Subject: Robot arm, hand and vision head for grasping research

Our university laboratory studies how a robot can grasp moving things by sight and touch together. We need one rig, and no more will follow: a seven-axis research arm with a four-fingered hand, and a pan-tilt vision head that watches the work.

The hand should hold 0.5 kg with the arm stretched out, and turn it over. From shoulder to palm we need 700 mm of reach. Every arm joint should manage 120 degrees a second, and the fingers should close from flat hand to fist within a second. Our control loop runs once a millisecond, so we need the angle and the load of every finger joint, and the force at the wrist, that often.

The head carries our own array of 16 x 16 photodiodes. Our processor reads all of them at the same instant. It should pan 50 degrees and tilt 25 degrees to each side, at 300 degrees a second. A 17 mm diameter observation camera rides along.

The rig stands indoors in a dry room, on a floor area of 1.5 x 1.2 m (the arm's sweep not counted), and nothing may be bolted to the floor. With its benches it may weigh 120 kg. Our control rack supplies at most 48 V and has a stop button that cuts all drive power; the arm must then stay where it is. Other tools must fit in place of the hand, on an ISO 9409-1-40-4-M6 flange.

This is a premium instrument, and performance comes before cost. A small precision machine shop will build it. It has no budget for production tooling beyond what it can make itself, and one fitter will assemble and maintain the rig.

# The design

**What loads the arm**

The worst case is the arm stretched level with 0.5 kg in the hand. I set shoulder to elbow and elbow to wrist at 295 mm each, and wrist to palm at 205: 795 mm in all. With estimated masses, the shoulder holds (5.4 × 0.13 + 3.5 × 0.455 + 1 × 0.655 + 1 × 0.785 + 0.5 × 0.874) × 9.81 = 41 N m. The same sum gives 17 N m at the elbow and 4 at the wrist. The hand's mass counts most per kilogram, and that decides the layout.

**Where fourteen finger motors go**

Each finger gets three bends, and index and thumb also swing sideways: 14 joints. A gear motor strong enough for one weighs 0.39 kg, so 14 weigh 5.5 kg. In the palm, 0.8 m out, they would add 43 N m at the shoulder; on the forearm, at 0.45 m, still 24. Either takes the shoulder past the 45 N m that its drive can hold. So the motors stand in a box on a bench and pull cords through flexible casings. The price is friction, and a hand tethered to that box.

**Roll joints with a hole through them**

Roll and pitch axes alternate. J1, J3 and J5 turn ±170°, and a harness outside them would wind round the arm. Each therefore uses a hollow strain wave unit with a frameless motor below it, and the cables run through a guide tube that turns with the output and keeps them off the fast rotor. At 70% efficiency J1's motor gives 0.75 × 120 × 0.7 = 63 N m, against the reducer's rated 40. J3 is rated 24 N m and carries 17 with the elbow bent square; J5 is rated 7.8 and carries 4.

The drives set the tube diameters, not strength: the 88 mm upper arm with its 70 mm bore sees 2 MPa at the shoulder's peak of 87 N m. At J1 that torque on a 42 mm radius puts 2,070 N on the stop, so the stop is a ribbed steel piece under two of the reducer's screws.

**Shoulder and elbow: motor beside the reducer**

A motor in line with the shoulder's reducer would reach 102 mm from the arm's middle. Laid across the fork and joined by a belt, it keeps each side to 68 mm, and the 2 to 1 belt halves the motor torque needed. The shoulder gives 0.27 × 2 × 120 × 0.7 = 45 N m, and the elbow's reducer is rated 24. At the shoulder's peak the belt pulls 87 / (120 × 0.7) / 0.0172 = 60 N, half of what it may carry. The wrist needs so little that a short motor fits in line under a dome: 0.1 × 100 × 0.7 = 7 N m against 4.

All seven arm motors have spring-applied brakes. The shoulder's holds 0.3 × 2 × 120 = 72 N m.

**Getting force through a casing**

The cord is 0.8 mm braided HMPE, because steel rope tires quickly on a 13 mm sheave. I estimate up to 415° of bend in a casing. With a friction of 0.09 in the PTFE liner, exp(−0.09 × 7.2) = 52% of the pull arrives. For 180 N at the finger the capstan pulls up to 345 N, or 345 × 6.4 mm = 2.2 N m of the gear motor's 3. The return cord drags about 23 N, so a joint gets (180 − 23) × 6.9 mm = 1.1 N m. On a straight 108 mm finger that is 10 N at the tip. Two opposed tips with a friction of 0.5 hold 10 N, twice the payload's weight.

A spring behind each casing keeps the slack cord tight. It gives 24 N at 1.5 N/mm, so 12 N remain when the casing has come out 8 mm. The position loop closes on a potentiometer at each finger joint, so cord stretch doesn't enter the measured angle.

**Feeling the load in each finger joint**

Cord tension at the motor says little about grip, since friction hides it. Each link is instead thinned behind its joint to a beam 4 mm thick with strain gauges on both faces. In the proximal link, 1 N m on 14.6 × 4² / 6 = 39 mm³ gives 26 MPa, and the swing link's 7.6 mm width gives 49: enough to measure and harmless to 7075 aluminium. A six-axis sensor sits between the tool flange and the hand. The amplifier board scans 28 signals onto two lines, which leaves 71 µs for each in a millisecond.

**A head with 256 lines**

Scanning the photodiodes would save wires, but the processor wants them all at once. A six-layer board brings out a line for each, in a 50 mm thick loom. The head turns in ball bearings on both axes, so its two gear motors carry only torque.

**Standing without floor bolts**

The arm stands on a steel plate 575 x 460 mm and 20 thick, 43 kg with its feet. It reaches 345 mm in front of the column's axis and 230 behind it. Over a side edge, where it holds least, the weight holds with (43 + 23) × 0.192 × 9.81 = 124 N m against 41. A plate 460 mm square that ended 115 mm behind the axis would hold there with only 83, less than the shoulder's peak of 87. An aluminium plate of the full size would hold with about 74, which is also less. The hand can reach the plate from elbow and shoulder, so the controller keeps it clear.

**Making one of each**

For a single rig nearly every piece is cut from stock. The arm's tubes, caps and barrels are turned from 6061; each roll housing's bores step down from one end, so that one chucking cuts the seats of reducer, stator and bearing. Forks are milled from blocks, with open pockets and rounded corners. In the finger bases and straight links the bearing or pin holes are reamed in line before the slots are cut. Finger pins are hardened 420 steel and idlers are brass. Panels are laser-cut 5052, folded or rolled where they turn a corner. Only the silicone fingertips need a mould, a two-part one that the shop can mill. Reducers, motor parts, bearings, brakes, encoders and sensors are bought.

**Cables that survive the joints**

Power and signals run in two trunks, in three lengths that plug together inside the pitch joints. Each joint from J1 to J6 has its own run between two clamps: a hanging loop under J1, a full turn round each pitch axis, slack through J3 and J5. No plug lies in a moving run. The panel sockets differ in thread, gender or key, so no cable fits a wrong one there. The motor plugs inside a pitch joint are alike, as are the couplings in the cables of thumb and force sensor; each still needs its own key.

**Assembly and service**

The fitter builds each roll drive in its tube on the bench, then stacks the arm from the column outward. The hand follows, then the motor box and the head. After that the arm's harness is threaded and the covers over it go on. With its finger unscrewed from the hand, a finger pin slides out once its set screw is loose. Each finger motor lifts out with its capstan, and the cord adjusters are reached with the box's shell off. The floor plate, 41 kg without its feet, needs a hoist, and has four M8 threads for lifting eyes.

**Check against the brief**

The changes asked for below aren't in the model that follows yet, and its release waits for all of them.

- Payload 0.5 kg: to be tested. The shoulder needs 41 of its 45 N m before the casings' weight and pull, and the masses are estimates. With the casings at their 30 N limit it needs 65, so their pull must stay under 4 / 0.795 = 5 N. Stretched out, J5 and J7 together have the half turn that puts the object upside down, but whether the casings can follow has to be worked out.
- Reach 700 mm: partly missed. The links give 795 to the palm, but the palm must stay within 600 mm of the motor box, so full stretch is possible only within about 48° of the box's direction, less the places where box and head stand. Longer casings, hung from above, must open the rest; their length and friction have to be worked out.
- Arm speed 120°/s: met; the slowest joints are rated 150.
- Fist in one second: to be tested. An outer joint's cord also winds as the inner joints bend, so the fingertip's motor winds in 270° of bend at 300°/s: 0.9 s before acceleration.
- Millisecond sensing: to be tested.
- Head: the axes turn ±60° and ±30°, and each photodiode has a line of its own. The rated 360°/s, and the ±50° and ±25° asked for, are to be tested against the loom's stiffness, which has to be worked out first.
- Floor area: met, 1.45 × 1.04 m of 1.5 × 1.2.
- Mass: not shown; about 112 kg of the 120 is estimated, before the changes asked for here, so the parts have to be weighed.
- 48 V and observation camera: met; no supply exceeds 48 V, and the camera's clamp is bored 17.1 mm.
- Tool flange: met for the bolt circle, threads, dowel and 25 mm pilot. The recess is 6.2 mm deep, since in one of 4 mm a tool with a longer spigot wouldn't seat. The reducer's screws end 1.3 mm behind its floor and keep 6.5 mm of thread.
- No floor bolts: met at rest, 124 N m against 41; missed in full-torque moves, which reach about 164 with the arm upright, and by the sum below in a brake stop, at 136; to be tested in other fast moves.
- Holding after a stop: met for the arm by calculation: 72 N m at the shoulder against 41, or 65 with the casings at their limit. Fingers and head have no brakes, so a held object may drop and the head may tilt onto its stops. The brief asks only the arm to stay, and a braked hand would keep a caught finger clamped. Whether the object may drop has yet to be asked of the laboratory.
- Cost: not costed.

Some weak spots remain. The casings pull on the wrist sensor and falsify its reading, so their share in each pose has to be worked out and subtracted. The controller stops the arm at 30 N; stretched out, that pull adds up to 24 N m at the shoulder, within its peak but not its continuous rating. The index finger meets a straight middle finger after about 10° of its 20° swing, so the controller must stop it short. The pitch joints have no stops of their own and rely on their encoders, so a wrong reading could crush a hand; each needs a fixed stop that halts the loaded arm from full speed, against the joint's peak torque, and must give up a few degrees for it, as the shoulder's fork meets the turret about 1° past its range. No stop saves a hand within the range, so the drive power must also drop when someone steps within the arm's reach; what senses them, and from how far, has to be worked out from the arm's stopping time. A full-torque move could lift two of the feet. The shoulder's peak of 87 N m alone lies within the plate's 124, but an upright arm also pushes sideways at the shoulder, 475 mm above the floor. By the masses above it has 2.24 kg m² and 4.17 kg m about the shoulder, which adds 87 / 2.24 × 4.17 × 0.475 = 77 N m and makes 164. A torque limit that covers such forces in every pose has to be worked out. It can't hold back the spring-applied brakes: by the same sum the shoulder's 72 N m make 136, which could lift a foot. A wider stance, or gentler braking that still holds the arm, has to be worked out and then tested from full speed.

design.py (build123d, millimetres) builds the pieces and their assembly, and ends with product, the parts list, where each made piece names the folder of its shop programs. Its other words: bodies: what moves as one, the first standing still; joins: how the copies of a body hold; joints: a tree, each at 0 in the pose drawn; couples: gears, screws, belts and cables; cables: drawn only; order: each copy with the way it comes from, and how far; show: about six seconds of the product at work; yearly: how many are made in a year; spec: the ratings, loads, sizes and flows of such a product; drives: what moves each axis; tools: tool points with their payload. Part 1 of 5:

FILE: design.py
"""Seven-axis research arm with a wire-driven four-fingered hand, its motor box and its pan-tilt vision head."""

import math
from collections import defaultdict
from contextlib import contextmanager
from types import SimpleNamespace as Sizes

from build123d import *


# ---------------------------------------------------------------- skeleton and pose
SHOULDER_HEIGHT, UPPER_ARM, FOREARM = 375, 295, 295
J1_SEAT, J3_SEAT, J5_SEAT = 274, 177, 143  # each roll reducer's seat, from the plate, the shoulder and the elbow
UPPER_ARM_ANGLE, FOREARM_ANGLE, HAND_ANGLE = -7.5, 99, -12  # above the level
PAN_ANGLE, TILT_ANGLE = -4, -12

# ---------------------------------------------------------------- fits and fasteners
SLIP, BOND, PRESS, PUSH = 0.04, 0.05, 0.02, 0.1  # off a pilot, onto a bonded bore, off a pressed hole, off the bore of a nylon ring
LEAD = 0.5  # lead-in chamfer
PITCH = {2: 0.4, 2.5: 0.45, 3: 0.5, 4: 0.7, 5: 0.8, 6: 1, 8: 1.25, 10: 1.5}
CLEARANCE = {2: 2.4, 2.5: 2.9, 3: 3.4, 4: 4.5, 5: 5.5, 6: 6.6, 8: 9}
HEAD = {2: 3.8, 2.5: 4.5, 3: 5.5, 4: 7, 5: 8.5, 6: 10, 8: 13}
KEY = {2: 1.5, 2.5: 2, 3: 2.5, 4: 3, 5: 4, 6: 5, 8: 6}
BALL_F694, BALL_686, BALL_688, BALL_6805, ROLLER_25 = (4, 11, 4), (6, 13, 5), (8, 16, 5), (25, 37, 7), (25, 41, 8)  # bore, outside, width
FLANGE_F694 = (12.5, 1)  # across and thick
SEAT_F694, SEAT_686, SEAT_688, SEAT_6805 = BALL_F694[1] - PRESS / 2, BALL_686[1] - PRESS / 2, BALL_688[1] - PRESS / 2, BALL_6805[1] - PRESS
FLOATING_686, FLOATING_6805 = BALL_686[1] + PRESS, BALL_6805[1] + PRESS  # the seats in which a shaft's second bearing slides
BONDED_686, SLIDING_686 = BALL_686[1] + PRESS, BALL_686[0] - PRESS / 2  # the fixed bearing of a wave generator's shaft is bonded, and an input shaft's far journal slides into the other
WAVE_WASHER = Sizes(name="Wave washer", bearing=624, d=12.6, bore=10, t=0.2, fitted=0.8, free=1.2, newtons=15)  # behind that bearing's outer ring
ROLL_WASHER = Sizes(name="Roll wave washer", bearing=6805, d=36.6, bore=33, t=0.5, fitted=1.5, free=2.5, newtons=40)  # the same under a roll drive's rotor
SHAFT_SEAL, FLANGE_SEAL = (6, 10, 2), (28, 35, 4)  # lip seals of the cup reducers: shaft, bore, width
NIP = 0.2  # left open behind a clamp, so that its screws pull on the bearing's ring

# ---------------------------------------------------------------- base
PLATE = Sizes(long=575, side=460, t=20, top=100, rear=230, inset=38, eyes=24)
PEDESTAL = Sizes(d=130, bore=106, top=141, flange=210, flange_t=14, sunk=2, pcd=119, bolt_pcd=180, bolt_start=20)
SOCKET_PLATE = Sizes(flat=58, z=71, w=56, h=96, t=2, window=(38, 80), screws=(24.5, 42), sockets=(-20, 22))  # over a window in the pedestal
COLUMN = Sizes(d=110, bore=100, rim=12, flange_t=7, spigot=3)

# ---------------------------------------------------------------- roll joints
# z = 0 is the seat of the hollow strain wave unit, whose output looks up
J1 = Sizes(name="J1", size=20, ratio=120, rated=40, peak=87, speed=150, flange=95, flange_t=8, pcd=84, body=74, depth=25.5, face=19, end=-31.5,
           bore=21, shaft=26, out=62, out_pcd=46, out_m=4, spigot=34, stator=70, gap=50, rotor=40, torque=0.75, plate=98, guide=19,
           radial_m=4, radial_l=16, radial_start=0, stop_pin=6, stop_r=42, grams=(950, 280, 90, 170, 65))
J3 = Sizes(name="J3", size=17, ratio=100, rated=24, peak=54, speed=180, flange=84, flange_t=7, pcd=74, body=64, depth=28.5, face=20, end=-35.5,
           bore=19, shaft=24, out=54, out_pcd=40, out_m=3, spigot=32, stator=60, gap=43, rotor=33, torque=0.5, plate=80, guide=17,
           radial_m=4, radial_l=12, radial_start=0, stop_pin=5, stop_r=35.5, grams=(680, 200, 90, 125, 50))
J5 = Sizes(name="J5", size=14, ratio=80, rated=7.8, peak=23, speed=240, flange=74, flange_t=7, pcd=64, body=54, depth=26, face=19, end=-32.5,
           bore=14, shaft=18, out=45, out_pcd=34, out_m=3, spigot=27, stator=50, gap=35, rotor=26, torque=0.3, plate=52, guide=12,
           radial_m=3, radial_l=10, radial_start=22.5, stop_pin=None, grams=(480, 145, 55, 90, 38))
# stations below the reducer's input end
ROLL = Sizes(stack=10, stator=-13, winding=4, wall=-18.5, bearing=-25.5, brake=-28.5, shaft=-44.5, guide=-48.5, socket=5, plate_t=8, skirt=0.6, floor=4, lead_r=21.2, lead_hole=3.5)
# Each roll joint meets its stop 3 degrees past its range, and creeps at 10 degrees a second until its turn count is set. At J1 the peak torque puts 2070 N on the lug,
# 3 over its root: 65 MPa in lug and rib, 115 in the foot; J3 has less.
ROLL_STOP = Sizes(angle=22.5, lug=4, rib=16, corner=2.5, gap=0.5, pin_l=14)
ROLL_BRAKE = Sizes(d=56, t=10, bore=24, shaft=24 - SLIP, pcd=50, m=3, disc=42, ring=36, ring_t=5, notch=18.5)
MAGNET_CLIP = Sizes(d=24, t=3, slit=1, tight=0.06)  # drawn sprung open on its guide tube; free, it is 0.06 smaller
HOME_SWITCH = Sizes(w=5, t=2, h=8.5, gap=1)  # its holder reaches from the encoder's reader round the ring to the clip's rim
TURRET = Sizes(neck=50, edge=3)
UPPER_TUBE = Sizes(d=88, bore=70, collar=97, collar_l=13, opening=46)
ELBOW_CAP = Sizes(d=89, skirt=3, opening=30, edge=3)
FORE_TUBE = Sizes(d=76, bore=66, start=53, neck=44, flange=8, floor=2, bead=79, spigot=9, ring=84, ring_t=10, lug=(31, 37), lug_h=4)
POST = Sizes(d=60, step=47, neck=42, bore=16, pilot=22, screws=11, lug=36, lug_h=5)

# ---------------------------------------------------------------- pitch joints
# z is the joint's axis, toward the drive; a yoke's foot and a barrel's neck lie along x
CUP_20 = Sizes(size=20, d=70, w=7.5, pcd=62, n=12, teeth=50.8, depth=21.4, boss=32, boss_t=4.5, boss_pcd=24, boss_n=8, boss_m=5, shaft=8, recess=1.5, room=52.5, torque=52, grams=(120, 50, 75))
CUP_17 = Sizes(size=17, d=60, w=6.5, pcd=54, n=12, teeth=43.2, depth=21.4, boss=27, boss_t=3.5, boss_pcd=19.5, boss_n=8, boss_m=4, shaft=8, recess=1.5, room=45, torque=24, grams=(75, 30, 45))
CUP_14 = Sizes(size=14, d=50, w=6, pcd=44, n=8, teeth=35.6, depth=18.5, boss=23, boss_t=3, boss_pcd=17, boss_n=6, boss_m=4, shaft=6, recess=2, room=37, torque=7.8, grams=(45, 18, 27))
J2 = Sizes(name="J2", cup=CUP_20, ratio=120, rated=45, peak=87, speed=150, r=45, tail=28, belt=213, home=90, half=29, inner=33, boss=84, seat=45, near=65.5, far=65.5,
           floor=41.5, front=41, foot=94, h=31, foot_screws=20, idle_screws=53, idle_heads=41.5, idle_screw=20, idle_dowels=62, barrel=78, bearing=(60, 78, 10), hollow=44,
           neck=50, neck_seat=30, neck_m=5, neck_screws=(9, 16), way=(0, 16), bevel=(7, 12), tie=29, lane=20)
J4 = Sizes(name="J4", cup=CUP_17, ratio=100, rated=24, peak=54, speed=180, r=38, tail=25, belt=204, home=90, half=20.5, inner=24.5, boss=70, seat=32.5, near=52, far=52,
           floor=30, front=37, foot=86, h=28, foot_screws=13, idle_screws=46, idle_heads=30, idle_screw=16, idle_dowels=56, barrel=58, bearing=(50, 65, 7), hollow=34,
           neck=34, neck_seat=23.5, neck_m=4, neck_screws=(6, 11), way=(6, 12), tie=24, lane=200)
J6 = Sizes(name="J6", cup=CUP_14, ratio=100, rated=7, peak=21, speed=240, r=41, belt=None, home=-90, half=22, inner=40, boss=68, seat=34.5, near=54, far=62,
           floor=43, front=37, foot=56, h=17, idle_screws=47, idle_heads=40.5, idle_screw=25, idle_dowels=41, barrel=68, bearing=(40, 52, 7), hollow=28,
           neck=42, neck_seat=27, neck_m=3, neck_screws=(8, 13), way=(8, 12), bridge_way=(45, 12), tie=27, lane=224)
J7 = Sizes(name="J7", ratio=100, rated=7, peak=21, speed=300)
CHEEK = Sizes(wall=6, cover=2.5, rounded=(4.5, 4), inset=3.3, angles=(70, 150, 210, 290), window=30, mouth=3, web=10, notch=26, relief=0.3)
DOME = Sizes(rim=6, h=25.5, crown=38, bore=66, seat=3)
# 3 mm GT belt: the shoulder's peak torque pulls 60 N in it, and it is allowed 120
BELT = Sizes(pitch=3, w=6, t=1.3, big=36, small=18, under=0.38, groove=(1.9, 1.7), flange=3.6, pulley=4.5, pulley_w=8)  # pulley: its height over the circular spline
INPUT = Sizes(cap=3, hub=17, hub_h=7.7, bearing=0.5, inner=28.9, motor=5)  # the input shaft's stations from the circular spline's outer face
# small servo motor, z = 0 at its mounting face
MOTOR = Sizes(square=40, d=50, pcd=44, pilot=22, seal_boss=(15, 1.2), relief=(36.5, 0.5), stator=38, gap=24, rotor=10, stack=9.5, winding=3, rear=5, shield=4.5, spigot=1.5, lead_r=15, lead_hole=3.2, shift=1, pocket=(22, 20.5), pocket_r=8.5)
BELT_MOTOR = Sizes(name="Belt motor", stack=16, nose=17.5, bolt_hole=5, torque=0.27, grams=(95, 32))
WRIST_MOTOR = Sizes(name="Wrist motor", stack=6, nose=10, bolt_hole=3.4, torque=0.1, grams=(45, 12))
SMALL_BRAKE = Sizes(d=37, t=9, bore=6, pcd=31, m=2, disc=24, ring=18, ring_t=4, track=1, hub=16, notch=13)
JOINT_BOARD = Sizes(x=(-19, 4), w=29, screws=11, hall=17, lift=3)
SADDLE = Sizes(d=9, h=4.5, slot=(4, 1.8, 3.3), m=2.5, at=-130, shelf=6, column=40)  # for a cable tie: on a shelf in each idle cheek, on each joint board and in the column
BUSH = Sizes(over=2, seat=5, free=5.6)  # the rubber that clamps the harness in a barrel's neck
# what crosses each joint, as it lies in its clamps: size, and place to the right of and above the bundle's middle; first the power trunk and the signal trunk
BUNDLES = {"J2": ((6.5, 2.7, 0), (5, -3.45, -0.75)), "J3": ((5.5, 2.2, 0), (4, -2.95, -0.75)), "J4": ((4, -2, -1.2), (3.5, 2.2, -1.45), (2.4, -0.9, 2.2), (1.8, 1.7, 1.6)),
           "J5": ((4, 2, 0), (3.5, -2.2, -0.25)), "J6": ((2.4, 1.1, 0), (1.8, -1.4, -0.3))}
BOARD_T = 1.6
# No cable mates with a socket but its own: they differ in thread, in gender, or in the angle of their second key. Pins take the rack's power in
SOCKETS = {"Arm power socket": Sizes(m=25, key=120, contacts="24 pins, 60 V 8 A"), "Arm signal socket": Sizes(m=16, key=120, contacts="24 pins, 30 V 1 A"),
           "Motor socket A": Sizes(m=20, key=60, contacts="16 pins, 60 V 7 A"), "Motor socket B": Sizes(m=20, key=120, contacts="16 pins, 60 V 7 A"),
           "Head socket": Sizes(m=20, key=180, contacts="16 pins, 60 V 7 A"), "Sensor socket": Sizes(m=12, key=45, contacts="8 female contacts, 30 V 2 A"),
           "Finger socket A": Sizes(m=12, key=90, contacts="17 female contacts, 30 V 1 A"), "Finger socket B": Sizes(m=12, key=135, contacts="17 female contacts, 30 V 1 A"),
           "Finger socket C": Sizes(m=12, key=180, contacts="17 female contacts, 30 V 1 A"), "Rack socket": Sizes(m=12, key=225, contacts="17 pins, 30 V 1 A")}

# ---------------------------------------------------------------- from the wrist to the palm, measured from the wrist's axis
HAND_TUBE = Sizes(d=58, start=37, flange=2, spigot=8, bore=39, floor=4, seat=79.5, band=60, band_from=92, end=108, nose=4, nose_pcd=53)
TOOL = Sizes(face=120, d=50, t=7.5, pcd=40, recess=25, deep=6.2, dowel=6, shoulder=FLANGE_SEAL[0], spigot=2)  # ISO 9409-1-40-4-M6
HAND_STOP = Sizes(pin=4, pin_l=8, r=21, at=225, angle=123, w=4.4, deep=2.5)  # a dowel in the flange and its groove in the nose ring
SENSOR = Sizes(plate=60, plate_t=9, d=66, h=25, pcd=52, hub=44, hub_pcd=30, pilot=16, disc=62, disc_t=5)
ADAPTER = Sizes(d=48, collar=52, collar_l=12, bore=40, floor=4, spigot=10, vent=168, tie=187)

# ---------------------------------------------------------------- hand: x along it, z out of its back
PALM = Sizes(rear=205, flare=222, front=254, step=230, half=42, far=52, rear_half=24, step_y=13, low=-7, top=22, wall=5, cover=1.5, knuckle=8, pitch=28, index=38,
             window=(17, 12), swing_window=(17, 24), notch=(29, 46.5, 20))
GUARD = Sizes(t=2.5, outline=((224, 22), (264, 22), (277, 15), (279, -4), (272, -25), (258, -28), (238, -9), (224, -7)), boss=(261, 9), boss_d=18, boss_h=4, screws=((230, 8), (244, 8)))
THUMB = Sizes(y=10, z=-43, t=5, under=16, screws=((-9, -13), (9, -13)))
FINGER = Sizes(r=7.5, play=0.2, boss=5.6, cheek=3.5, slot_end=8, throat=9, web=2.5, dowel=4.3, base=14, flange=3, block=9, ear=14, screws=11.5, swing=31, proximal=35,
               middle=28, stub=17, tip=45, tip_d=13, spigot=7, spigot_l=20, pot=15, pot_t=2.2, flat=1.5, lanes=(2.5, -0.5, -4))
# Behind its joint every link is thinned to a beam with a foil on each face. The four grids make one bridge there, which is blind to the cords' pull along the link;
# 1 N m from the fingertip strains them by 0.03% (0.06% at a swing joint) and gives 3 mV at 5 V.
BEAM = Sizes(start=8.5, end=15, t=4, corner=1.6, gauge=(3, 4, 0.2))
# the kinds of finger joint: half the gap of its fork, its idlers, the side of its set screw, and its pin, link and length
SWING = Sizes(stage="swing", gap=4, idlers=0, side=1, pin="Swing pin", link="Swing link", length=FINGER.swing)
KNUCKLE = Sizes(stage="knuckle", gap=7.5, idlers=2, side=-1, pin="Knuckle pin", link="Proximal link", length=FINGER.proximal)
MIDDLE = Sizes(stage="middle", gap=6, idlers=1, side=1, pin="Finger pin", link="Middle link", length=FINGER.middle)
TIP = Sizes(stage="tip", gap=MIDDLE.gap, idlers=0, side=1, pin="Finger pin", link="Distal link", length=FINGER.tip)
SHEAVE = Sizes(d=14.6, root=13, flange=0.3, pulley=2.4, idler=3.5, play=0.1)
# Each cord has its own track on a joint's pulley, with half a turn left on it at the end of the range, and leaves it by a rounded channel for a knot of its own.
ANCHOR = Sizes(middle=15, wrap=168, bend=3, sweep=102, knot=3)
SWING_STOPS = Sizes(slant=15, reach=17.5, face=(4.2, 9.3), bevel=4)  # where the casings end in a swing link, from its knuckle
CORD, CORD_HOLE = 0.8, 1.2  # braided HMPE, which bends round small sheaves without tiring; it breaks at 1200 N
CASING, CASING_SEAT = 2.2, 3.5  # close-wound steel, bonded into its seat in the hand; its PTFE liner runs on through the stop's hole
CORD_R = (SHEAVE.root + CORD) / 2
FINGER_POSE = {"index": (3, -28, 0, 45), "middle": (None, -28, 0, 38), "ring": (None, -20, 5, 72), "thumb": (0, -40, 40, 27)}  # swing, then three bends

# ---------------------------------------------------------------- motor box: x from its front, z from its underside
BOX = Sizes(at=(409, 431, 520), angle=58.5, l=300, w=220, h=158, r=24, frame=24, bar=15, shell=2, panel=2, inset=3, floor=(3, 9), deck=(36, 44),
            lane=13, first_row=116, row=44, side_screws=(55, 245), window=(184, 12, 44), foot=13)
BULKHEAD = Sizes(x=64, wall=8, foot=26, foot_top=22, rows=(17, 27), socket=22, spring_seat=1)  # a fixed socket below and an adjuster above for each pair of casings
ADJUSTER = Sizes(m=5, l=40, across=8, head=5, out=4, nut=2.5)  # it comes 28 further out, 1.3% of a pair of cords
# Under more than its spring's 24 N a casing bottoms in its socket, and the drive is stiff. As a full grip stretches the pulling cord by 8, the return cord's spring
# pushes its casing 8 out of the socket, and still holds 12 N.
TENSIONER = Sizes(wire=0.9, d=8, coils=12, free=32, fitted=16, guide=6, guide_l=2, collar=2)
MOTOR_PLATE = Sizes(side=38, t=5, screws=15.5, window=34.5)
BLANK = Sizes(w=47, pitch=47.5, z=(47, 140), t=1.5, inset=7)  # two blanking plates on the near half of the front
GEAR_MOTOR = Sizes(d=36, gear=39.5, can=57, encoder=14, shaft=8, flat=7, flat_l=15, out=20, pilot=22, pilot_h=2.5, pcd=28)
CAPSTAN = Sizes(d=12, flange=15, hub=16, hub_from=6, drum_from=19.5, drum_to=34.5, journal=36.5, end=44.5, anchors=(28.7, 25.3), turns=3.75, mouth=2.6)  # from the motor's face
AMPLIFIER = Sizes(x=128, l=150, w=172, h=27.6, t=1.5, posts=(62, 72), lift=5, sockets=(-54, -18, 18, 54), socket_z=17, vents=14, vent_pitch=6, vent_inset=11.5, board=(136, 156), plugs=50)

# ---------------------------------------------------------------- vision head
STAND = Sizes(at=(893, 268, 350), angle=-5, l=280, w=170, h=236, foot=280, foot_t=12, bolts=113, end=12, top=10, panel=2, screws=50,
              side_screws=(36, 192), top_screws=86, hatch=(-108, 22), hatch_size=(56, 50), earth=(49, 34))
NECK = Sizes(flange=76, flange_t=10, d=50, h=32, pcd=63, pilot=44, lower=12, set_screw=6, hub_pcd=16)
PAN_STOP = Sizes(pin=3, pin_l=8, r=21.75, angle=63, w=3.6, deep=2.5, gap=0.5)  # a dowel in the neck and its groove under the yoke
YOKE = Sizes(axis=111, w=76, base=(34, 48), inner=66, t=18, wall=4, crown=25, corner=12, screws=24, edge_screws=8, cap=34, cap_h=12, set_screw=76.5, stop_r=26, stop_angle=32)
BLOCK = Sizes(l=250, w=128, top=57, lid=10, side=6, end=4, nose=5, keel=-20, keel_half=56, screws=(-100, 0, 100), flange=46, pcd=37)
CAMERA = Sizes(x=-62, t=26, side=72, z=124, foot=44, mount=30, screws=29, lift=4, board=66, plugs=25, lens=62, lens_l=66, visor=20, rings=(32, 52),
               recess=60, recess_r=12, pocket=44, pocket_r=4, wall=8, cover=(-10, 8), cover_h=62, cover_t=1.5, cover_screws=20)
SPOTTER = Sizes(d=17, x=(-138, -12), y=-48, z=79, clamp=-88, clamp_size=(18, 26), top=94)
TIE = Sizes(w=3.6, t=1.2, head=(6, 6, 4.5))
LOOM_TIE = Sizes(x=108, y=16.5, r=26, z=88)  # on the lid, round the loom
BOX_BENCH = Sizes(centre=(430, 545), size=(480, 520))
STAND_BENCH = Sizes(centre=(87, -70), size=(460, 480))
BENCH = Sizes(top=20, leg=30, apron=40)


# ---------------------------------------------------------------- sketches, features and patterns that many pieces share
UP, DOWN = (Align.CENTER, Align.CENTER, Align.MIN), (Align.CENTER, Align.CENTER, Align.MAX)
CUT, FLIP = Mode.SUBTRACT, Rot(180, 0, 0)
FACING = {"+z": Rot(0, 0, 0), "-z": FLIP, "+x": Rot(0, 90, 0), "-x": Rot(0, -90, 0), "+y": Rot(-90, 0, 0), "-y": Rot(90, 0, 0)}
chart = Sizes(sections=[], holes=[])


def outline(*corners):
    """A polygon. A corner's third number is its chamfer or, if negative, its radius."""
    with BuildSketch() as sketch:
        with BuildLine():
            Polyline(*[corner[:2] for corner in corners], close=True)
        make_face()
        for x, y, *edge in corners:
            if edge:
                corner = sketch.vertices().sort_by_distance((x, y))[0]
                chamfer(corner, edge[0]) if edge[0] > 0 else fillet(corner, -edge[0])
    return sketch.sketch


def oblong(x0, x1, y0, y1, radius=0):
    edge = (-radius,) if radius else ()
    return outline((x0, y0, *edge), (x1, y0, *edge), (x1, y1, *edge), (x0, y1, *edge))


def mirrored(*corners):
    """The outline whose upper half has these corners, from left to right."""
    return outline(*[(x, -y, *edge) for x, y, *edge in corners], *corners[::-1])


def hull(*circles):
    """The taut outline round circles (x, y, radius), listed anticlockwise."""
    runs = []
    for (x0, y0, r0), (x1, y1, r1) in zip(circles, circles[1:] + circles[:1]):
        turn = math.atan2(y1 - y0, x1 - x0) - math.acos((r0 - r1) / math.hypot(x1 - x0, y1 - y0))
        out = Vector(math.cos(turn), math.sin(turn))
        runs.append((Vector(x0, y0) + out * r0, Vector(x1, y1) + out * r1))
    with BuildSketch() as sketch:
        with BuildLine():
            for (start, end), (following, _) in zip(runs, runs[1:] + runs[:1]):
                Line(start, end)
                TangentArc(end, following, tangent=end - start)
        make_face()
    return sketch.sketch


def arc_slot(r, start, end, wide):
    """A slot with round ends, on a circle about the origin."""
    with BuildSketch() as sketch:
        with BuildLine(mode=Mode.PRIVATE) as middle:
            CenterArc((0, 0), r, start, end - start)
        SlotArc(middle.wire(), wide)
    return sketch.sketch


def slab(sketch, start, end, mode=Mode.ADD, plane=Plane.XY):
    extrude(plane.offset(start) * sketch, end - start, dir=plane.z_dir, mode=mode)


def turned(*corners, mode=Mode.ADD, at=Location()):
    """A body of revolution about z, from corners (diameter, z) or (diameter, z, chamfer)."""
    section = outline(*[(d / 2, *rest) for d, *rest in corners])
    revolve(at * (Plane.XZ * section), Axis(at), mode=mode)
    chart.sections.append(section)


def rod(d, z0, z1, mode=Mode.ADD):
    with Locations((0, 0, z0)):
        Cylinder(d / 2, z1 - z0, align=UP, mode=mode)


def ring(d, bore, z0, z1):
    turned((bore, z0), (d, z0), (d, z1), (bore, z1))


def spots(facing, *points):
    """Places for holes and screws; z of each points out of the work."""
    return [Pos(*point) * FACING[facing] for point in points]


def circle_of(n, pcd, z, facing="+z", start=0):
    return [Rot(0, 0, start + k * 360 / n) * Pos(pcd / 2, 0, z) * FACING[facing] for k in range(n)]


def radial(n, d, z, start=0):
    return circle_of(n, d, z, "+x", start)


def corners_of(x, y, z, facing="+z"):
    return spots(facing, *[(a * x, b * y, z) for a in (-1, 1) for b in (-1, 1)])


def deeper(places, depth):
    return [place * Pos(0, 0, -depth) for place in places]


def hole(places, d, depth):
    with Locations(*places):
        Cylinder(d / 2, depth, align=DOWN, mode=CUT)


def drill(places, d, depth, kind="drill", **sizes):
    hole(places, d, depth)
    chart.holes += [Sizes(place=place, d=d, depth=depth, kind=kind, **sizes) for place in places]


def tap(places, m, depth, through=False, pitch=None):
    """A thread at its major diameter; a blind one is drilled three pitches deeper."""
    pitch = pitch or PITCH[m]
    drill(places, m, depth, "tap", pitch=pitch, through=through)
    if not through:
        hole(places, m - pitch, depth + 3 * pitch)


def ream(places, d, depth, through=False):
    """A fitted hole; a blind one is drilled 1 deeper."""
    drill(places, d, depth, "ream", through=through)
    if not through:
        hole(places, round(d - 0.2, 1), depth + 1)


def countersink(places, m, depth):
    with Locations(*deeper(places, -0.1)):
        Cone(m / 2, 1.12 * m + 0.1, 0.62 * m + 0.1, align=DOWN, mode=CUT)
    drill(places, CLEARANCE[m], depth, "countersink", mouth=2.24 * m)


def mouthed(places, d, mouth, depth):
    with Locations(*places):
        Cone(d / 2, mouth / 2, (mouth - d) / 2, align=DOWN, mode=CUT)
    drill(places, d, depth, "countersink", mouth=mouth)


def counterbore(places, m, head, depth):
    drill(places, CLEARANCE[m], depth)
    drill(places, math.ceil(HEAD[m] * 2 + 0.8) / 2, head)


def seat(place, d, depth):
    """A bore with a lead-in at its mouth."""
    turned((0, 0), (d + 2 * LEAD, 0), (d, -LEAD), (d, -depth), (0, -depth), mode=CUT, at=place)
    chart.holes.append(Sizes(place=place, d=d, depth=depth, kind="bore"))


def flat(across, z0, z1):
    """A flat on the +x side of a shaft, this far from its axis."""
    slab(oblong(across, across + 10, -15, 15), z0, z1, CUT)


# ---------------------------------------------------------------- base
PLATE_FEET = [Pos(PLATE.long / 2 - PLATE.rear, 0, 0) * place for place in corners_of(PLATE.long / 2 - PLATE.inset, PLATE.side / 2 - PLATE.inset, -PLATE.t, "-z")]
PEDESTAL_BOLTS = circle_of(6, PEDESTAL.bolt_pcd, PEDESTAL.flange_t, start=PEDESTAL.bolt_start)
PEDESTAL_SCREWS = circle_of(8, PEDESTAL.pcd, 0, "-z", 22.5)
SOCKET_SEAT = Plane((-SOCKET_PLATE.flat, 0, SOCKET_PLATE.z), x_dir=(0, -1, 0), z_dir=(-1, 0, 0))
SOCKET_SCREWS = corners_of(*SOCKET_PLATE.screws, SOCKET_PLATE.t)
ARM_SOCKETS = spots("+z", *[(0, y, SOCKET_PLATE.t) for y in SOCKET_PLATE.sockets])
COLUMN_FOOT = PEDESTAL.top - J1_SEAT
COLUMN_SCREWS = circle_of(8, PEDESTAL.pcd, COLUMN_FOOT + COLUMN.flange_t)


def make_floor_plate():
    with BuildPart() as plate:
        slab(oblong(-PLATE.rear, PLATE.long - PLATE.rear, -PLATE.side / 2, PLATE.side / 2, 3), -PLATE.t, 0)
        tap(deeper(PEDESTAL_BOLTS, PEDESTAL.flange_t), 8, PLATE.t, through=True)
        tap(PLATE_FEET, 10, 12)
        tap([Pos(PLATE.long / 2 - PLATE.rear, 0, 0) * place for place in corners_of(PLATE.long / 2 - PLATE.eyes, PLATE.side / 2 - PLATE.eyes, 0)], 8, PLATE.t, through=True)  # for lifting eyes
    return plate.part


def make_pedestal_flange():
    p, floor = PEDESTAL, PEDESTAL.flange_t - PEDESTAL.sunk
    with BuildPart() as flange:
        turned((p.bore, 0, LEAD), (p.flange, 0, 1), (p.flange, p.flange_t, 1.5), (p.d + BOND, p.flange_t, LEAD), (p.d + BOND, floor), (p.bore, floor))
        drill(PEDESTAL_BOLTS, CLEARANCE[8], p.flange_t)
        counterbore(PEDESTAL_SCREWS, 5, 6, floor)
    return flange.part


def make_pedestal():
    p, s, foot = PEDESTAL, SOCKET_PLATE, PEDESTAL.flange_t - PEDESTAL.sunk
    wide, high = s.window
    with BuildPart() as tube:
        turned((p.bore, foot), (p.d, foot, LEAD), (p.d, p.top, LEAD), (p.bore, p.top, LEAD))
        tap(deeper(PEDESTAL_SCREWS, foot), 5, 12)
        tap(circle_of(8, p.pcd, p.top), 4, 11)
        slab(oblong(-p.d / 2, p.d / 2, -s.h / 2 - 0.5, s.h / 2 + 0.5), 0, p.d / 2 - s.flat, CUT, SOCKET_SEAT)
        slab(oblong(-wide / 2, wide / 2, -high / 2, high / 2, 8.5), -s.flat / 2, 0, CUT, SOCKET_SEAT)
        tap([SOCKET_SEAT.location * place for place in deeper(SOCKET_SCREWS, s.t)], 3, 7)
    return tube.part


def make_socket_plate():
    """It comes away with the harness's plugs, so that the column can be unplugged and lifted off."""
    s = SOCKET_PLATE
    with BuildPart() as plate:
        slab(oblong(-s.w / 2, s.w / 2, -s.h / 2, s.h / 2, 3), 0, s.t)
        drill(SOCKET_SCREWS, CLEARANCE[3], s.t)
        for place, name in zip(ARM_SOCKETS, ("Arm power socket", "Arm signal socket")):
            drill([place], SOCKETS[name].m + 0.2, s.t)
    return plate.part


# ---------------------------------------------------------------- roll joints
def reducer_screws(j):
    return circle_of(8, j.pcd, j.flange_t)


def output_screws(j):
    return circle_of(8, j.out_pcd, j.face + ROLL.plate_t)


def cap_screws(j, d):
    return radial(8, d, j.face + ROLL.plate_t / 2, j.radial_start)


def stop_pin(j):
    """On the output plate's top, half a turn from the stop."""
    return circle_of(1, 2 * j.stop_r, j.face + ROLL.plate_t, start=ROLL_STOP.angle + 180)


def lug(r0, r1, angle):
    return Rot(0, 0, angle) * oblong(r0, r1, -ROLL_STOP.lug / 2, ROLL_STOP.lug / 2)


def brake_screws(brake):
    """On the brake's seat, which is z = 0; the brake stands on +z."""
    return circle_of(3, brake.pcd, 0, start=60)


def brake_seat(j):
    return Pos(0, 0, j.end + ROLL.brake) * FLIP


def drive_bore(j, below):
    """Inside of a roll housing from the reducer's seat down: body, stator, windings, the sliding seat of bearing and wave washer, and its wall."""
    floor = j.end + ROLL.bearing - ROLL_WASHER.fitted
    return [(j.body, 0, LEAD), (j.body, -j.depth - 1), (j.stator + BOND, -j.depth - 1, LEAD), (j.stator + BOND, j.end + ROLL.stator),
            (j.stator - 2.4, j.end + ROLL.stator), (j.stator - 2.4, j.end + ROLL.wall), (FLOATING_6805, j.end + ROLL.wall, LEAD),
            (FLOATING_6805, floor), (ROLL_WASHER.bore, floor), (ROLL_WASHER.bore, j.end + ROLL.brake), (below, j.end + ROLL.brake)]


def drive_holes(j):
    tap(deeper(reducer_screws(j), j.flange_t), 3, 10)
    tap([brake_seat(j) * place for place in brake_screws(ROLL_BRAKE)], 3, 5.5)
    drill([brake_seat(j) * Pos(ROLL.lead_r, 0, 0)], ROLL.lead_hole, ROLL.wall - ROLL.brake)  # the stator's lead


COLUMN_SADDLE = brake_seat(J1) * Pos(0, SADDLE.column, 0) * Rot(0, 0, 180)


def make_column():
    c, foot = COLUMN, COLUMN_FOOT
    with BuildPart() as column:
        turned((c.bore, foot - c.spigot), (PEDESTAL.bore - 0.1, foot - c.spigot, LEAD), (PEDESTAL.bore - 0.1, foot), (PEDESTAL.d, foot),
               (PEDESTAL.d, foot + c.flange_t, 1), (c.d, foot + c.flange_t), (c.d, c.rim, LEAD), (J1.flange + 1, c.rim, LEAD), (J1.flange + 1, 0),
               *drive_bore(J1, c.bore))
        drive_holes(J1)
        tap([COLUMN_SADDLE], SADDLE.m, 5.5)
        drill(COLUMN_SCREWS, CLEARANCE[4], c.flange_t)
    return column.part


UPPER_TUBE_FOOT = J2.foot + ROLL.floor - J3_SEAT
COLLAR_SCREWS = radial(6, UPPER_TUBE.collar, UPPER_TUBE_FOOT + 4.5, 30)


def make_upper_arm():
    t = UPPER_TUBE
    with BuildPart() as tube:
        turned((t.bore, UPPER_TUBE_FOOT, LEAD), (t.d - SLIP, UPPER_TUBE_FOOT, LEAD), (t.d - SLIP, 0, LEAD), *drive_bore(J3, t.bore))
        drive_holes(J3)
        tap(deeper(COLLAR_SCREWS, (t.collar - t.d) / 2), 4, (t.d - t.bore) / 2 + 0.5, through=True)
    return tube.part


FORE_TUBE_FOOT = FORE_TUBE.start - J5_SEAT
FORE_TUBE_SCREWS = radial(4, FORE_TUBE.d, FORE_TUBE_FOOT + 4.5, 45)


def make_forearm():
    t = FORE_TUBE
    with BuildPart() as tube:
        turned((t.bore, FORE_TUBE_FOOT, LEAD), (t.d, FORE_TUBE_FOOT, LEAD), (t.d, 0, LEAD), *drive_bore(J5, t.bore))
        drive_holes(J5)
        countersink(FORE_TUBE_SCREWS, 3, (t.d - t.bore) / 2 + 0.5)
    return tube.part


def make_forearm_ring():
    t, top = FORE_TUBE, FORE_TUBE.ring_t + FORE_TUBE.lug_h
    with BuildPart() as cap:
        collar = [(2 * t.lug[1], t.ring_t), (2 * t.lug[1], top), (2 * t.lug[0], top), (2 * t.lug[0], t.ring_t)]
        turned((t.d + 0.4, -2), (t.ring, -2, 1), (t.ring, t.ring_t, -4), *collar, (J5.body + 0.4, t.ring_t), (J5.body + 0.4, J5.flange_t, LEAD), (t.d + 0.4, J5.flange_t))
        slab(oblong(-t.ring, t.ring, -t.ring, t.ring) - lug(0, t.ring, ROLL_STOP.angle), t.ring_t, top, CUT)  # the collar is milled away but for J5's stop
        countersink(circle_of(8, J5.pcd, t.ring_t), 3, t.ring_t - J5.flange_t)
    return cap.part


def socket_screws(j):
    return radial(4, j.spigot + 8, j.end + ROLL.socket / 2)[:2]


def rotor_shaft(j):
    """Clamped on the reducer's input; carries rotor, bearing, brake disc and encoder ring."""
    e, socket = j.end, j.spigot + 8
    shoulder = [(j.rotor - BOND, e + ROLL.stator - 1), (28, e + ROLL.stator - 1), (28, e + ROLL.wall)] if j.rotor > 28 else [(j.rotor - BOND, e + ROLL.wall)]
    with BuildPart() as shaft:
        turned((j.spigot, e + ROLL.socket, LEAD), (socket, e + ROLL.socket), (socket, e - 2), (j.rotor - BOND, e - 2), *shoulder,
               (BALL_6805[0], e + ROLL.wall), (BALL_6805[0], e + ROLL.brake), (ROLL_BRAKE.shaft, e + ROLL.brake),
               (ROLL_BRAKE.shaft, e + ROLL.shaft, 0.3), (j.bore, e + ROLL.shaft), (j.bore, e), (j.spigot, e))
        flat(ROLL_BRAKE.bore / 2 - 0.5, e + ROLL.shaft, e + ROLL.brake)
        tap(socket_screws(j), 3, 4.5, through=True)
    return shaft.part


def output_plate(j):
    top = j.face + ROLL.plate_t
    with BuildPart() as plate:
        turned((j.out + SLIP, j.face - ROLL.skirt), (j.plate - SLIP, j.face - ROLL.skirt, LEAD), (j.plate - SLIP, top, LEAD), (j.guide + BOND, top, LEAD), (j.guide + BOND, j.face + 2),
               (j.shaft + 2, j.face + 2), (j.shaft + 2, j.face), (j.out + SLIP, j.face))
        counterbore(output_screws(j), j.out_m, j.out_m + 0.5, ROLL.plate_t)
        tap(cap_screws(j, j.plate), j.radial_m, radial_grip(j) + 1.5)
        if j.stop_pin:
            ream(stop_pin(j), j.stop_pin - PRESS, ROLL.plate_t + ROLL.skirt, through=True)
    return plate.part


def radial_grip(j):
    """How deep the screws of a joint's cap go into its output plate."""
    return j.radial_l - ({"J1": COLUMN.d, "J3": ELBOW_CAP.d, "J5": POST.d}[j.name] - j.plate) / 2


def stop_floor(j):
    """The dowel passes over it."""
    return j.face + ROLL.plate_t - ROLL_STOP.pin_l - ROLL_STOP.gap


def stop_screws(j):
    return circle_of(8, j.pcd, stop_floor(j))[:2]


def roll_stop(j):
    """Lies under two of the reducer's screws; the dowel in the output plate meets its lug, which a rib braces along the outside."""
    s, inside, outside = ROLL_STOP, j.body / 2 + ROLL_STOP.gap, j.flange / 2
    rib, top = j.stop_r + j.stop_pin / 2 + s.gap, j.face - ROLL.skirt - s.gap
    with BuildPart() as stop:
        slab(arc_slot((inside + outside) / 2, 0, 2 * s.angle, outside - inside), j.flange_t, top)
        tee = mirrored((0, s.lug / 2), (rib, s.lug / 2, -s.corner), (rib, s.rib / 2), (j.flange, s.rib / 2))
        slab(Rot(0, 0, s.angle) * (oblong(inside / 2, outside + 1, -outside, outside) - tee), stop_floor(j), top, CUT)
        countersink(stop_screws(j), 3, stop_floor(j) - j.flange_t)
    return stop.part


def guide_tube(j):
    """Keeps the harness off the spinning bore."""
    with BuildPart() as tube:
        ring(j.guide, j.guide - 2, j.end + ROLL.guide, j.face + ROLL.plate_t)
    return tube.part


def make_j1_rotor_shaft(): return rotor_shaft(J1)
def make_j3_rotor_shaft(): return rotor_shaft(J3)
def make_j5_rotor_shaft(): return rotor_shaft(J5)
def make_j1_output_plate(): return output_plate(J1)
def make_j3_output_plate(): return output_plate(J3)
def make_j5_output_plate(): return output_plate(J5)
def make_j1_stop(): return roll_stop(J1)
def make_j3_stop(): return roll_stop(J3)
def make_j1_guide_tube(): return guide_tube(J1)
def make_j3_guide_tube(): return guide_tube(J3)
def make_j5_guide_tube(): return guide_tube(J5)


# ---------------------------------------------------------------- pieces between a roll joint and a pitch joint
def wall_middle(j):
    """Half the distance between the screws in the two long walls of a yoke."""
    return (j.h + MOTOR.pocket[1]) / 2 if j.belt else 12


TURRET_TOP = SHOULDER_HEIGHT - J1_SEAT - J2.neck_seat
TURRET_SCREWS = corners_of(*J2.neck_screws, TURRET_TOP - 10, "-z")


def make_turret():
    under = J1.face + ROLL.plate_t
    with BuildPart() as cap:
        turned((J1.plate, COLUMN.rim + 1, LEAD), (COLUMN.d, COLUMN.rim + 1, LEAD), (COLUMN.d, under + ROLL.floor, TURRET.edge), (TURRET.neck - SLIP, under + ROLL.floor, -3),
               (TURRET.neck - SLIP, TURRET_TOP, LEAD), (J2.way[1], TURRET_TOP, LEAD), (J2.way[1], under, LEAD), (J1.plate, under))
        counterbore(corners_of(*J2.neck_screws, under, "-z"), J2.neck_m, TURRET_TOP - 10 - under, TURRET_TOP - under)
        countersink(cap_screws(J1, COLUMN.d), J1.radial_m, (COLUMN.d - J1.plate) / 2 + 0.5)
    return cap.part


def make_shoulder_collar():
    t, low = UPPER_TUBE, UPPER_TUBE_FOOT - ROLL.floor
    with BuildPart() as collar:
        turned((t.opening, low, LEAD), (t.collar, low, 1), (t.collar, low + t.collar_l, 1), (t.d, low + t.collar_l, LEAD), (t.d, UPPER_TUBE_FOOT), (t.opening, UPPER_TUBE_FOOT, LEAD))
        countersink(corners_of(J2.foot_screws, wall_middle(J2), UPPER_TUBE_FOOT), 4, ROLL.floor)
        ream(spots("+z", (0, wall_middle(J2), UPPER_TUBE_FOOT), (0, -wall_middle(J2), UPPER_TUBE_FOOT)), 3 + PRESS, ROLL.floor, through=True)
        drill(COLLAR_SCREWS, CLEARANCE[4], (t.collar - t.d) / 2 + 0.5)
    return collar.part


def make_elbow_cap():
    c, under = ELBOW_CAP, J3.face + ROLL.plate_t
    with BuildPart() as cap:
        turned((J3.flange + 1, c.skirt), (c.d, c.skirt, LEAD), (c.d, under + ROLL.floor, c.edge), (c.opening, under + ROLL.floor, LEAD), (c.opening, under),
               (J3.plate, under), (J3.plate, J3.face - ROLL.skirt, LEAD), (J3.flange + 1, J3.face - ROLL.skirt))
        countersink(corners_of(J4.foot_screws, wall_middle(J4), under, "-z"), 4, ROLL.floor)
        ream(spots("-z", (0, wall_middle(J4), under), (0, -wall_middle(J4), under)), 3 + PRESS, ROLL.floor, through=True)
        countersink(cap_screws(J3, c.d), J3.radial_m, (c.d - J3.plate) / 2 + 0.5)
    return cap.part


ELBOW_NECK_SCREWS = corners_of(*J4.neck_screws, FORE_TUBE_FOOT - FORE_TUBE.floor - 5.5)


def make_elbow_neck():
    t, foot, floor, low = FORE_TUBE, FORE_TUBE_FOOT, FORE_TUBE_FOOT - FORE_TUBE.floor, J4.neck_seat - J5_SEAT
    with BuildPart() as neck:
        turned((0, low), (J4.neck - SLIP, low, LEAD), (J4.neck - SLIP, low + 6), (t.neck, foot - t.flange), (t.bead, foot - 1), (t.bead, foot, 0.3), (t.bore - SLIP, foot),
               (t.bore - SLIP, foot + t.spigot, LEAD), (t.bore - 12, foot + t.spigot), (t.bore - 12, floor), (0, floor))
        counterbore(corners_of(*J4.neck_screws, floor), J4.neck_m, 5.5, floor - low)
        drill(spots("+z", (J4.way[0], 0, floor)), J4.way[1], floor - low)
        tap(deeper(FORE_TUBE_SCREWS, (t.d - t.bore) / 2), 3, 6.5, through=True)
    return neck.part


POST_TOP = FOREARM - J6.foot - J5_SEAT


def make_wrist_post():
    p, under, low = POST, J5.face + ROLL.plate_t, FORE_TUBE.ring_t + 1
    with BuildPart() as post:
        turned((J5.body + 1, low), (2 * p.lug, low), (2 * p.lug, low + p.lug_h), (p.d, low + p.lug_h), (p.d, p.step, 2), (p.neck, p.step, -2), (p.neck, POST_TOP, 2), (p.pilot - SLIP, POST_TOP), (p.pilot - SLIP, POST_TOP + 2, LEAD),
               (p.bore, POST_TOP + 2), (p.bore, POST_TOP - 20), (34, POST_TOP - 20), (34, under), (J5.plate, under), (J5.plate, J5.face - ROLL.skirt, LEAD), (J5.body + 1, J5.face - ROLL.skirt))
        turned((p.d, low), (2 * p.lug, low), (2 * p.lug, low + p.lug_h), (p.d, low + p.lug_h), mode=CUT)  # the collar is milled away but for the lug that meets J5's stop
        slab(lug(p.d / 2 - 1, p.lug - 0.1, ROLL_STOP.angle + 180), low, low + p.lug_h)
        tap(corners_of(p.screws, p.screws, POST_TOP), 4, 10)
        countersink(cap_screws(J5, p.d), J5.radial_m, (p.d - J5.plate) / 2 + 0.5)
    return post.part


# ---------------------------------------------------------------- pitch joints
def pitch_radius(teeth):
    return teeth * BELT.pitch / math.tau


def belt_span(j):
    """From the joint's axis to its motor's, for the belt's length."""
    big, small = pitch_radius(BELT.big), pitch_radius(BELT.small)
    free = j.belt - math.pi * (big + small)
    return round((free + math.sqrt(free ** 2 - 8 * (big - small) ** 2)) / 4, 2)


def spline_top(j):
    return j.seat + j.cup.w


def cheek_outline(j):
    return hull((0, 0, j.r), (belt_span(j), 0, j.tail)) if j.belt else hull((0, 0, j.r), (j.foot - 8, -19, 8), (j.foot - 8, 19, 8))


def cheek_pocket(j, tail):
    return hull((0, 0, j.r - CHEEK.wall), (belt_span(j), 0, tail)) if j.belt else hull((0, 0, j.r - CHEEK.wall), (j.idle_screws, -13, 4.5), (j.idle_screws, 13, 4.5))


def rim_screws(j, z):
    return [Rot(0, 0, angle) * Pos(j.r - CHEEK.inset, 0, z) for angle in CHEEK.angles]


def tail_screws(j, z):
    if not j.belt:
        return spots("+z", (j.foot - 5, -22, z), (j.foot - 5, 22, z))
    rim, tail = rim_screws(j, z), [Pos(belt_span(j), 0, 0) * Rot(0, 0, angle) * Pos(j.tail - CHEEK.inset, 0, z) for angle in (CHEEK.angles[0], 0, CHEEK.angles[-1])]
    return tail + [Pos((rim[k].position + tail[k].position) / 2) for k in (0, -1) if j is J2]


def pair(j, x, z, facing):
    return spots(facing, (x, -wall_middle(j), z), (x, wall_middle(j), z))


def home_radius(j):
    return (j.hollow + j.bearing[0] - 2) / 4


def home_magnet(j):
    """It passes the board's switch with the joint bent square, where the hand lies near its motor box."""
    return circle_of(1, 2 * home_radius(j), -j.floor, "-z", j.home)[0]


def board_place(j):
    return Pos(home_radius(j) + JOINT_BOARD.hall, 0, j.floor + JOINT_BOARD.lift)


BOARD_SCREWS = spots("+z", (0, -JOINT_BOARD.screws, BOARD_T), (0, JOINT_BOARD.screws, BOARD_T))


def loop_saddle(j):
    """Where the loop round the joint's axis ends; the harness runs along its x."""
    return Rot(0, 0, SADDLE.at) * Pos(j.tie, 0, j.floor + SADDLE.shelf) * Rot(0, 0, 90)


def lane_saddle(j):
    """Under one of the board's screws, where the length that runs through the next roll joint ends."""
    return board_place(j) * BOARD_SCREWS[0] * Rot(0, 0, j.lane)


def cheek(j, width):
    """One side of a fork, with the seat of its bearing and the threads of its cover."""
    _, outside, w = j.bearing
    slab(cheek_outline(j), j.inner, width)
    slab(hull((0, 0, j.boss / 2), (j.foot - 3, 3 - j.h, 3), (j.foot - 3, j.h - 3, 3)), j.half, j.inner)
    seat(Pos(0, 0, j.half) * FLIP, outside - PRESS, w)
    rod(outside - 4, j.half + w, j.half + w + 0.5, CUT)
    tap(rim_screws(j, width) + tail_screws(j, width), 2.5, 7)


def spline_screws(cup, z):
    return circle_of(cup.n, cup.pcd, z, start=45)


def motor_place(j):
    """The motor's mounting face; its body lies along the place's z."""
    return Pos(belt_span(j), 0, spline_top(j) - INPUT.motor) * FLIP if j.belt else Pos(0, 0, spline_top(j))


def motor_bolts(z):
    return circle_of(4, MOTOR.pcd, z, start=45)


def foot_spots(j, zs):
    return spots("+x", *[(j.foot, side * wall_middle(j), z) for side in (-1, 1) for z in zs])


BRIDGE_SCREWS = spots("-x", *[(J6.front, a * POST.screws, b * POST.screws) for a in (-1, 1) for b in (-1, 1)])


def bridge_outline(j):
    """At the shoulder its front corners are cut back for the turret's neck."""
    if j is not J2:
        return oblong(j.front, j.foot, -j.h, j.h, 3)
    back, down = j.bevel
    return outline((j.front, down - j.h), (j.front + back, -j.h), (j.foot, -j.h, -3), (j.foot, j.h, -3), (j.front + back, j.h), (j.front, j.h - down))


def yoke(j):
    """The drive cheek and the block that bridges to the idle cheek, in one piece."""
    floor = spline_top(j) + (1.5 if j.belt else 3.5)
    with BuildPart() as part:
        slab(bridge_outline(j), -j.half, j.half)
        cheek(j, j.near)
        slab(cheek_pocket(j, j.belt and j.tail - CHEEK.wall), floor, j.near, CUT)
        seat(Pos(0, 0, floor), j.cup.d, floor - j.seat)
        rod(j.cup.room, j.half, j.seat, CUT)
        tap(spline_screws(j.cup, j.seat) if j.belt else motor_bolts(j.seat), 3, j.seat - j.half - j.bearing[2], through=True)
        tap(pair(j, j.idle_screws, -j.half, "-z"), 3, 10.5)
        ream(pair(j, j.idle_dowels, -j.half, "-z"), 3 - PRESS, 5)
        if j.belt:
            x, (along, across), mount = belt_span(j), MOTOR.pocket, motor_place(j)
            slab(oblong(x - along, x + along, -across, across, MOTOR.pocket_r), -j.half, mount.position.Z, CUT)
            slab(oblong(x, j.foot, -CHEEK.notch / 2, CHEEK.notch / 2), -j.half, CHEEK.notch / 2, CUT)  # the harness's way
            slab(hull((x - MOTOR.shift, 0, MOTOR.pilot / 2), (x + MOTOR.shift, 0, MOTOR.pilot / 2)), mount.position.Z, floor, CUT)  # the motor slides here to tension its belt
            tap([mount * place for place in motor_bolts(0)], 3, floor - mount.position.Z + 1.5)
            tap(foot_spots(j, (-j.foot_screws, j.foot_screws)), 4, 9.5)
            ream(foot_spots(j, (0,)), 3 - PRESS, 5)
        else:
            x, d = j.bridge_way
            drill(spots("+z", (x, 0, floor)), d, floor + j.half)
            drill(spots("+x", (j.foot, 0, 0)), POST.bore, j.foot - x)
            seat(spots("+x", (j.foot, 0, 0))[0], POST.pilot, 2.5)
            counterbore(BRIDGE_SCREWS, 4, 7, j.foot - j.front)
    return part.part

def idle_cheek(j):
    pocket, shelf, turn = cheek_pocket(j, CHEEK.window / 2), j.floor + SADDLE.shelf, Rot(0, 0, SADDLE.at)
    with BuildSketch() as floor:
        add(pocket)
        add(turn * hull((j.tie, 0, SADDLE.d / 2 + 0.5), (j.r, 0, SADDLE.d / 2 + 0.5)), mode=CUT)
        fillet(floor.vertices().sort_by_distance((turn * Pos(j.r - CHEEK.wall, 0, 0)).position)[:2], 4.5)
    with BuildPart() as part:
        cheek(j, j.far)
        slab(pocket, shelf, j.far, CUT)
        slab(floor.sketch, j.floor, shelf, CUT)
        rod(j.bearing[0] + 1, j.half, j.floor + 1, CUT)
        tap([loop_saddle(j)], SADDLE.m, SADDLE.shelf - 1, through=bool(j.belt))
        x, d = (belt_span(j), CHEEK.window) if j.belt else j.bridge_way
        drill(spots("+z", (x, 0, j.floor)), d, j.floor - j.half)
        if j.belt:
            slab(oblong(j.foot - CHEEK.relief, j.foot + j.r, -j.r, j.r), j.half, j.far, CUT)  # it stands clear of the collar or cap on the yoke's foot
            turned((0, 0), (d + 2 * CHEEK.mouth, 0), (d, CHEEK.mouth), (0, CHEEK.mouth), mode=CUT, at=Pos(x, 0, j.half))  # the trunks pass aslant
            drill([Pos(x, 0, 0) * bolt for bolt in motor_bolts(j.far)], 4, j.far - j.half)  # a key reaches the motor's bolts
        counterbore(pair(j, j.idle_screws, j.far, "+z"), 3, j.far - j.idle_heads, j.far - j.half)
        ream(pair(j, j.idle_dowels, j.half, "-z"), 3 + PRESS, 4)
        tap(deeper([board_place(j) * place for place in BOARD_SCREWS], BOARD_T + JOINT_BOARD.lift), 2.5, 6.5)
    return part.part


def side_cover(j, opening=None):
    with BuildPart() as cover:
        slab(cheek_outline(j), 0, CHEEK.cover)
        chamfer(cover.edges().group_by(Axis.Z)[-1], 0.8)
        drill(rim_screws(j, CHEEK.cover) + tail_screws(j, CHEEK.cover), CLEARANCE[2.5], CHEEK.cover)
        if opening:
            rod(opening, 0, CHEEK.cover, CUT)
    return cover.part


def make_wrist_cover():
    t, radius = CHEEK.rounded
    with BuildPart() as cover:
        slab(cheek_outline(J6), 0, t)
        fillet(cover.edges().group_by(Axis.Z)[-1], radius)
        counterbore(rim_screws(J6, t) + tail_screws(J6, t), 2.5, t - CHEEK.cover, t)
    return cover.part


def boss_screws(cup, z):
    return circle_of(cup.boss_n, cup.boss_pcd, z, start=30)


def barrel(j):
    """Runs in both cheeks; the flexspline is screwed to its web, which shuts the grease off from the harness."""
    (journal, _, w), cup = j.bearing, j.cup
    web, body = j.seat - cup.depth, j.half - 0.5
    inner = spline_top(j) - INPUT.inner - BALL_686[2] - WAVE_WASHER.fitted
    centre = [(0, inner), (FLOATING_686, inner), (FLOATING_686, web, 0.3)] if j.belt else [(0, web)]
    with BuildPart() as part:
        turned((cup.room, j.half + w), (journal, j.half + w, LEAD), (journal, j.half), (journal + 4, j.half), (journal + 4, body), (j.barrel, body, 1), (j.barrel, -body, 1),
               (journal + 4, -body), (journal + 4, -j.half), (journal, -j.half), (journal, -j.half - w, LEAD), (journal - 2, -j.half - w), (journal - 2, -j.floor),
               (j.hollow, -j.floor, LEAD), (j.hollow, web - CHEEK.web), (0, web - CHEEK.web), *centre, (cup.boss + SLIP, web), (cup.boss + SLIP, web + 1), (cup.room, web + 1))
        tap(boss_screws(cup, web), cup.boss_m, CHEEK.web, through=True)
        drill(spots("+x", (j.barrel / 2, 0, 0)), j.neck, j.barrel / 2 - j.neck_seat, "bore")
        z, y = j.neck_screws
        tap(spots("+x", *[(j.neck_seat, a * y, b * z) for a in (-1, 1) for b in (-1, 1)]), j.neck_m, 2 * j.neck_m + 1)
        drill(spots("+x", (j.neck_seat, 0, -j.way[0])), j.way[1], j.neck_seat - 8)
        drill(spots("+x", (j.neck_seat, 0, -j.way[0])), j.way[1] + BUSH.over, BUSH.seat)
        drill([home_magnet(j)], 3 + 2 * BOND, 2)
    return part.part


def input_cap(cup):
    """Closes the reducer, on flange sealant, and carries the input shaft's outer bearing and its lip seal; z = 0 on the circular spline."""
    shoulder, bore = INPUT.bearing + BALL_686[2], SHAFT_SEAL[1]
    with BuildPart() as cap:
        turned((cup.room, 0), (cup.d - SLIP, 0, 0.3), (cup.d - SLIP, INPUT.cap), (INPUT.hub, INPUT.cap), (INPUT.hub, INPUT.hub_h, LEAD), (bore, INPUT.hub_h, 0.3), (bore, shoulder),
               (BONDED_686, shoulder), (BONDED_686, INPUT.bearing, 0.3), (cup.room, INPUT.bearing))
        drill(spline_screws(cup, INPUT.cap), CLEARANCE[3], INPUT.cap)
    return cap.part


def make_input_shaft():
    top, low, seat_d = BELT.pulley + BELT.pulley_w, -INPUT.inner, CUP_17.shaft
    with BuildPart() as shaft:
        turned((0, low - 5), (SLIDING_686, low - 5, LEAD), (SLIDING_686, low), (seat_d, low, 0.3), (seat_d, -CUP_17.recess), (11, -CUP_17.recess), (11, 0), (8, 0), (8, INPUT.bearing),
               (6, INPUT.bearing), (6, top, 0.3), (0, top))
        flat(seat_d / 2 - 0.5, -12, -5)
        flat(2.5, INPUT.hub_h + 0.5, top)
    return shaft.part


def clamp_ring(cup):
    with BuildPart() as washer:
        turned((10, 0), (cup.boss, 0, 0.3), (cup.boss, 2.5, 0.3), (10, 2.5))
        drill(boss_screws(cup, 2.5), cup.boss_m + 0.2, 2.5)
    return washer.part


def make_wrist_dome():
    d, across = DOME, 2 * J6.r
    with BuildPart() as dome:
        turned((d.bore, 0), (across, 0), (across, d.rim, -6), (d.crown, d.h, -12), (0, d.h), (0, d.h - 1.5), (d.crown - 2, d.h - 1.5), (d.bore, d.rim + 4))
        drill(rim_screws(J6, d.h), CLEARANCE[2.5], d.h)
        drill(rim_screws(J6, d.h), 7, d.h - d.seat)
    return dome.part


def make_shoulder_yoke(): return yoke(J2)
def make_elbow_yoke(): return yoke(J4)
def make_wrist_yoke(): return yoke(J6)
def make_shoulder_cheek(): return idle_cheek(J2)
def make_elbow_cheek(): return idle_cheek(J4)
def make_wrist_cheek(): return idle_cheek(J6)
def make_shoulder_cover(): return side_cover(J2)
def make_elbow_cover(): return side_cover(J4)
def make_dome_plate(): return side_cover(J6, DOME.bore - 2)
def make_shoulder_barrel(): return barrel(J2)
def make_elbow_barrel(): return barrel(J4)
def make_wrist_barrel(): return barrel(J6)
def make_shoulder_input_cap(): return input_cap(CUP_20)
def make_elbow_input_cap(): return input_cap(CUP_17)
def make_shoulder_clamp_ring(): return clamp_ring(CUP_20)
def make_elbow_clamp_ring(): return clamp_ring(CUP_17)
def make_wrist_clamp_ring(): return clamp_ring(CUP_14)


def make_joint_board():
    b = JOINT_BOARD
    with BuildPart() as board:
        slab(oblong(*b.x, -b.w / 2, b.w / 2), 0, BOARD_T)
        drill(BOARD_SCREWS, 2.7, BOARD_T)
    return board.part


# ---------------------------------------------------------------- the small servo motors
def can_length(motor):
    return MOTOR.stack + motor.stack + MOTOR.rear


def rear_bearing(motor):
    return can_length(motor) - MOTOR.spigot - WAVE_WASHER.fitted


def square_off(z0, z1):
    slab(oblong(-MOTOR.square / 2, MOTOR.square / 2, -MOTOR.square / 2, MOTOR.square / 2), z0, z1, Mode.INTERSECT)


def motor_can(motor, pilot):
    """A belt motor has a pilot. A wrist motor closes its reducer, on flange sealant, and has a boss for the lip seal that keeps grease from its brake."""
    m, length, wall, bore = MOTOR, can_length(motor), 1 + BALL_686[2], SHAFT_SEAL[1]
    (boss, high), (relief, deep), bearing_seat = m.seal_boss, m.relief, SEAT_686 if pilot else BONDED_686
    nose = [(bore, -1.5), (m.pilot - SLIP, -1.5, LEAD), (m.pilot - SLIP, 0)] if pilot else [(bore, -high, 0.3), (boss, -high, 0.3), (boss, 0)]
    with BuildPart() as can:
        turned(*nose, (m.d - SLIP, 0, LEAD), (m.d - SLIP, length), (m.stator + BOND, length, 0.3), (m.stator + BOND, m.stack), (m.stator - 2.4, m.stack), (m.stator - 2.4, wall),
               (bearing_seat, wall, 0.3), (bearing_seat, 1), (bore, 1))
        if not pilot:
            turned((boss, 0), (relief, 0), (relief, deep), (boss, deep), mode=CUT)  # clears the flexspline's rim and the wave generator
        square_off(-2, length)
        drill(motor_bolts(length), motor.bolt_hole, length)
    return can.part


def motor_shaft(motor):
    m, length = MOTOR, can_length(motor)
    brake, rear = length + m.shield, rear_bearing(motor)
    end = brake + SMALL_BRAKE.t + 1 + SMALL_BRAKE.ring_t
    with BuildPart() as shaft:
        turned((0, -motor.nose), (6, -motor.nose, 0.3), (6, 6), (8, 6), (8, m.stack - 2), (13, m.stack - 2), (13, m.stack), (m.rotor - BOND, m.stack),
               (m.rotor - BOND, m.stack + motor.stack, 0.3), (8, m.stack + motor.stack), (8, rear), (6, rear), (6, end, 0.3), (0, end))
        flat(2.5, -motor.nose, 7 - motor.nose)
        flat(2.5, brake, end)
    return shaft.part


def make_belt_motor_can(): return motor_can(BELT_MOTOR, pilot=True)
def make_wrist_motor_can(): return motor_can(WRIST_MOTOR, pilot=False)
def make_belt_motor_shaft(): return motor_shaft(BELT_MOTOR)
def make_wrist_motor_shaft(): return motor_shaft(WRIST_MOTOR)


def make_end_shield():
    m, floor = MOTOR, BALL_686[2] - MOTOR.spigot
    with BuildPart() as shield:
        turned((FLOATING_686, -m.spigot, 0.3), (m.stator, -m.spigot, 0.3), (m.stator, 0), (m.d - 0.2, 0), (m.d - 0.2, m.shield), (10, m.shield), (10, floor), (FLOATING_686, floor))
        square_off(-2, m.shield)
        with BuildSketch():  # a belt motor slides under its bolts
            with Locations(*[bolt.position for bolt in motor_bolts(0)]):
                SlotCenterToCenter(2 * m.shift, CLEARANCE[3])
        extrude(amount=m.shield, mode=CUT)
        tap([Pos(0, 0, m.shield) * place for place in brake_screws(SMALL_BRAKE)], 2, m.shield + m.spigot, through=True)
        drill([Pos(m.lead_r, 0, m.shield)], m.lead_hole, m.shield + m.spigot)
    return shield.part


# ---------------------------------------------------------------- J7, tool flange and sensor: z from the wrist's axis
HAND_TUBE_SCREWS = radial(4, HAND_TUBE.d, HAND_TUBE.start + HAND_TUBE.spigot / 2)
FLEX_BOSS = HAND_TUBE.seat + CUP_14.depth
ROLLER_SEAT = HAND_TUBE.end - ROLLER_25[2]
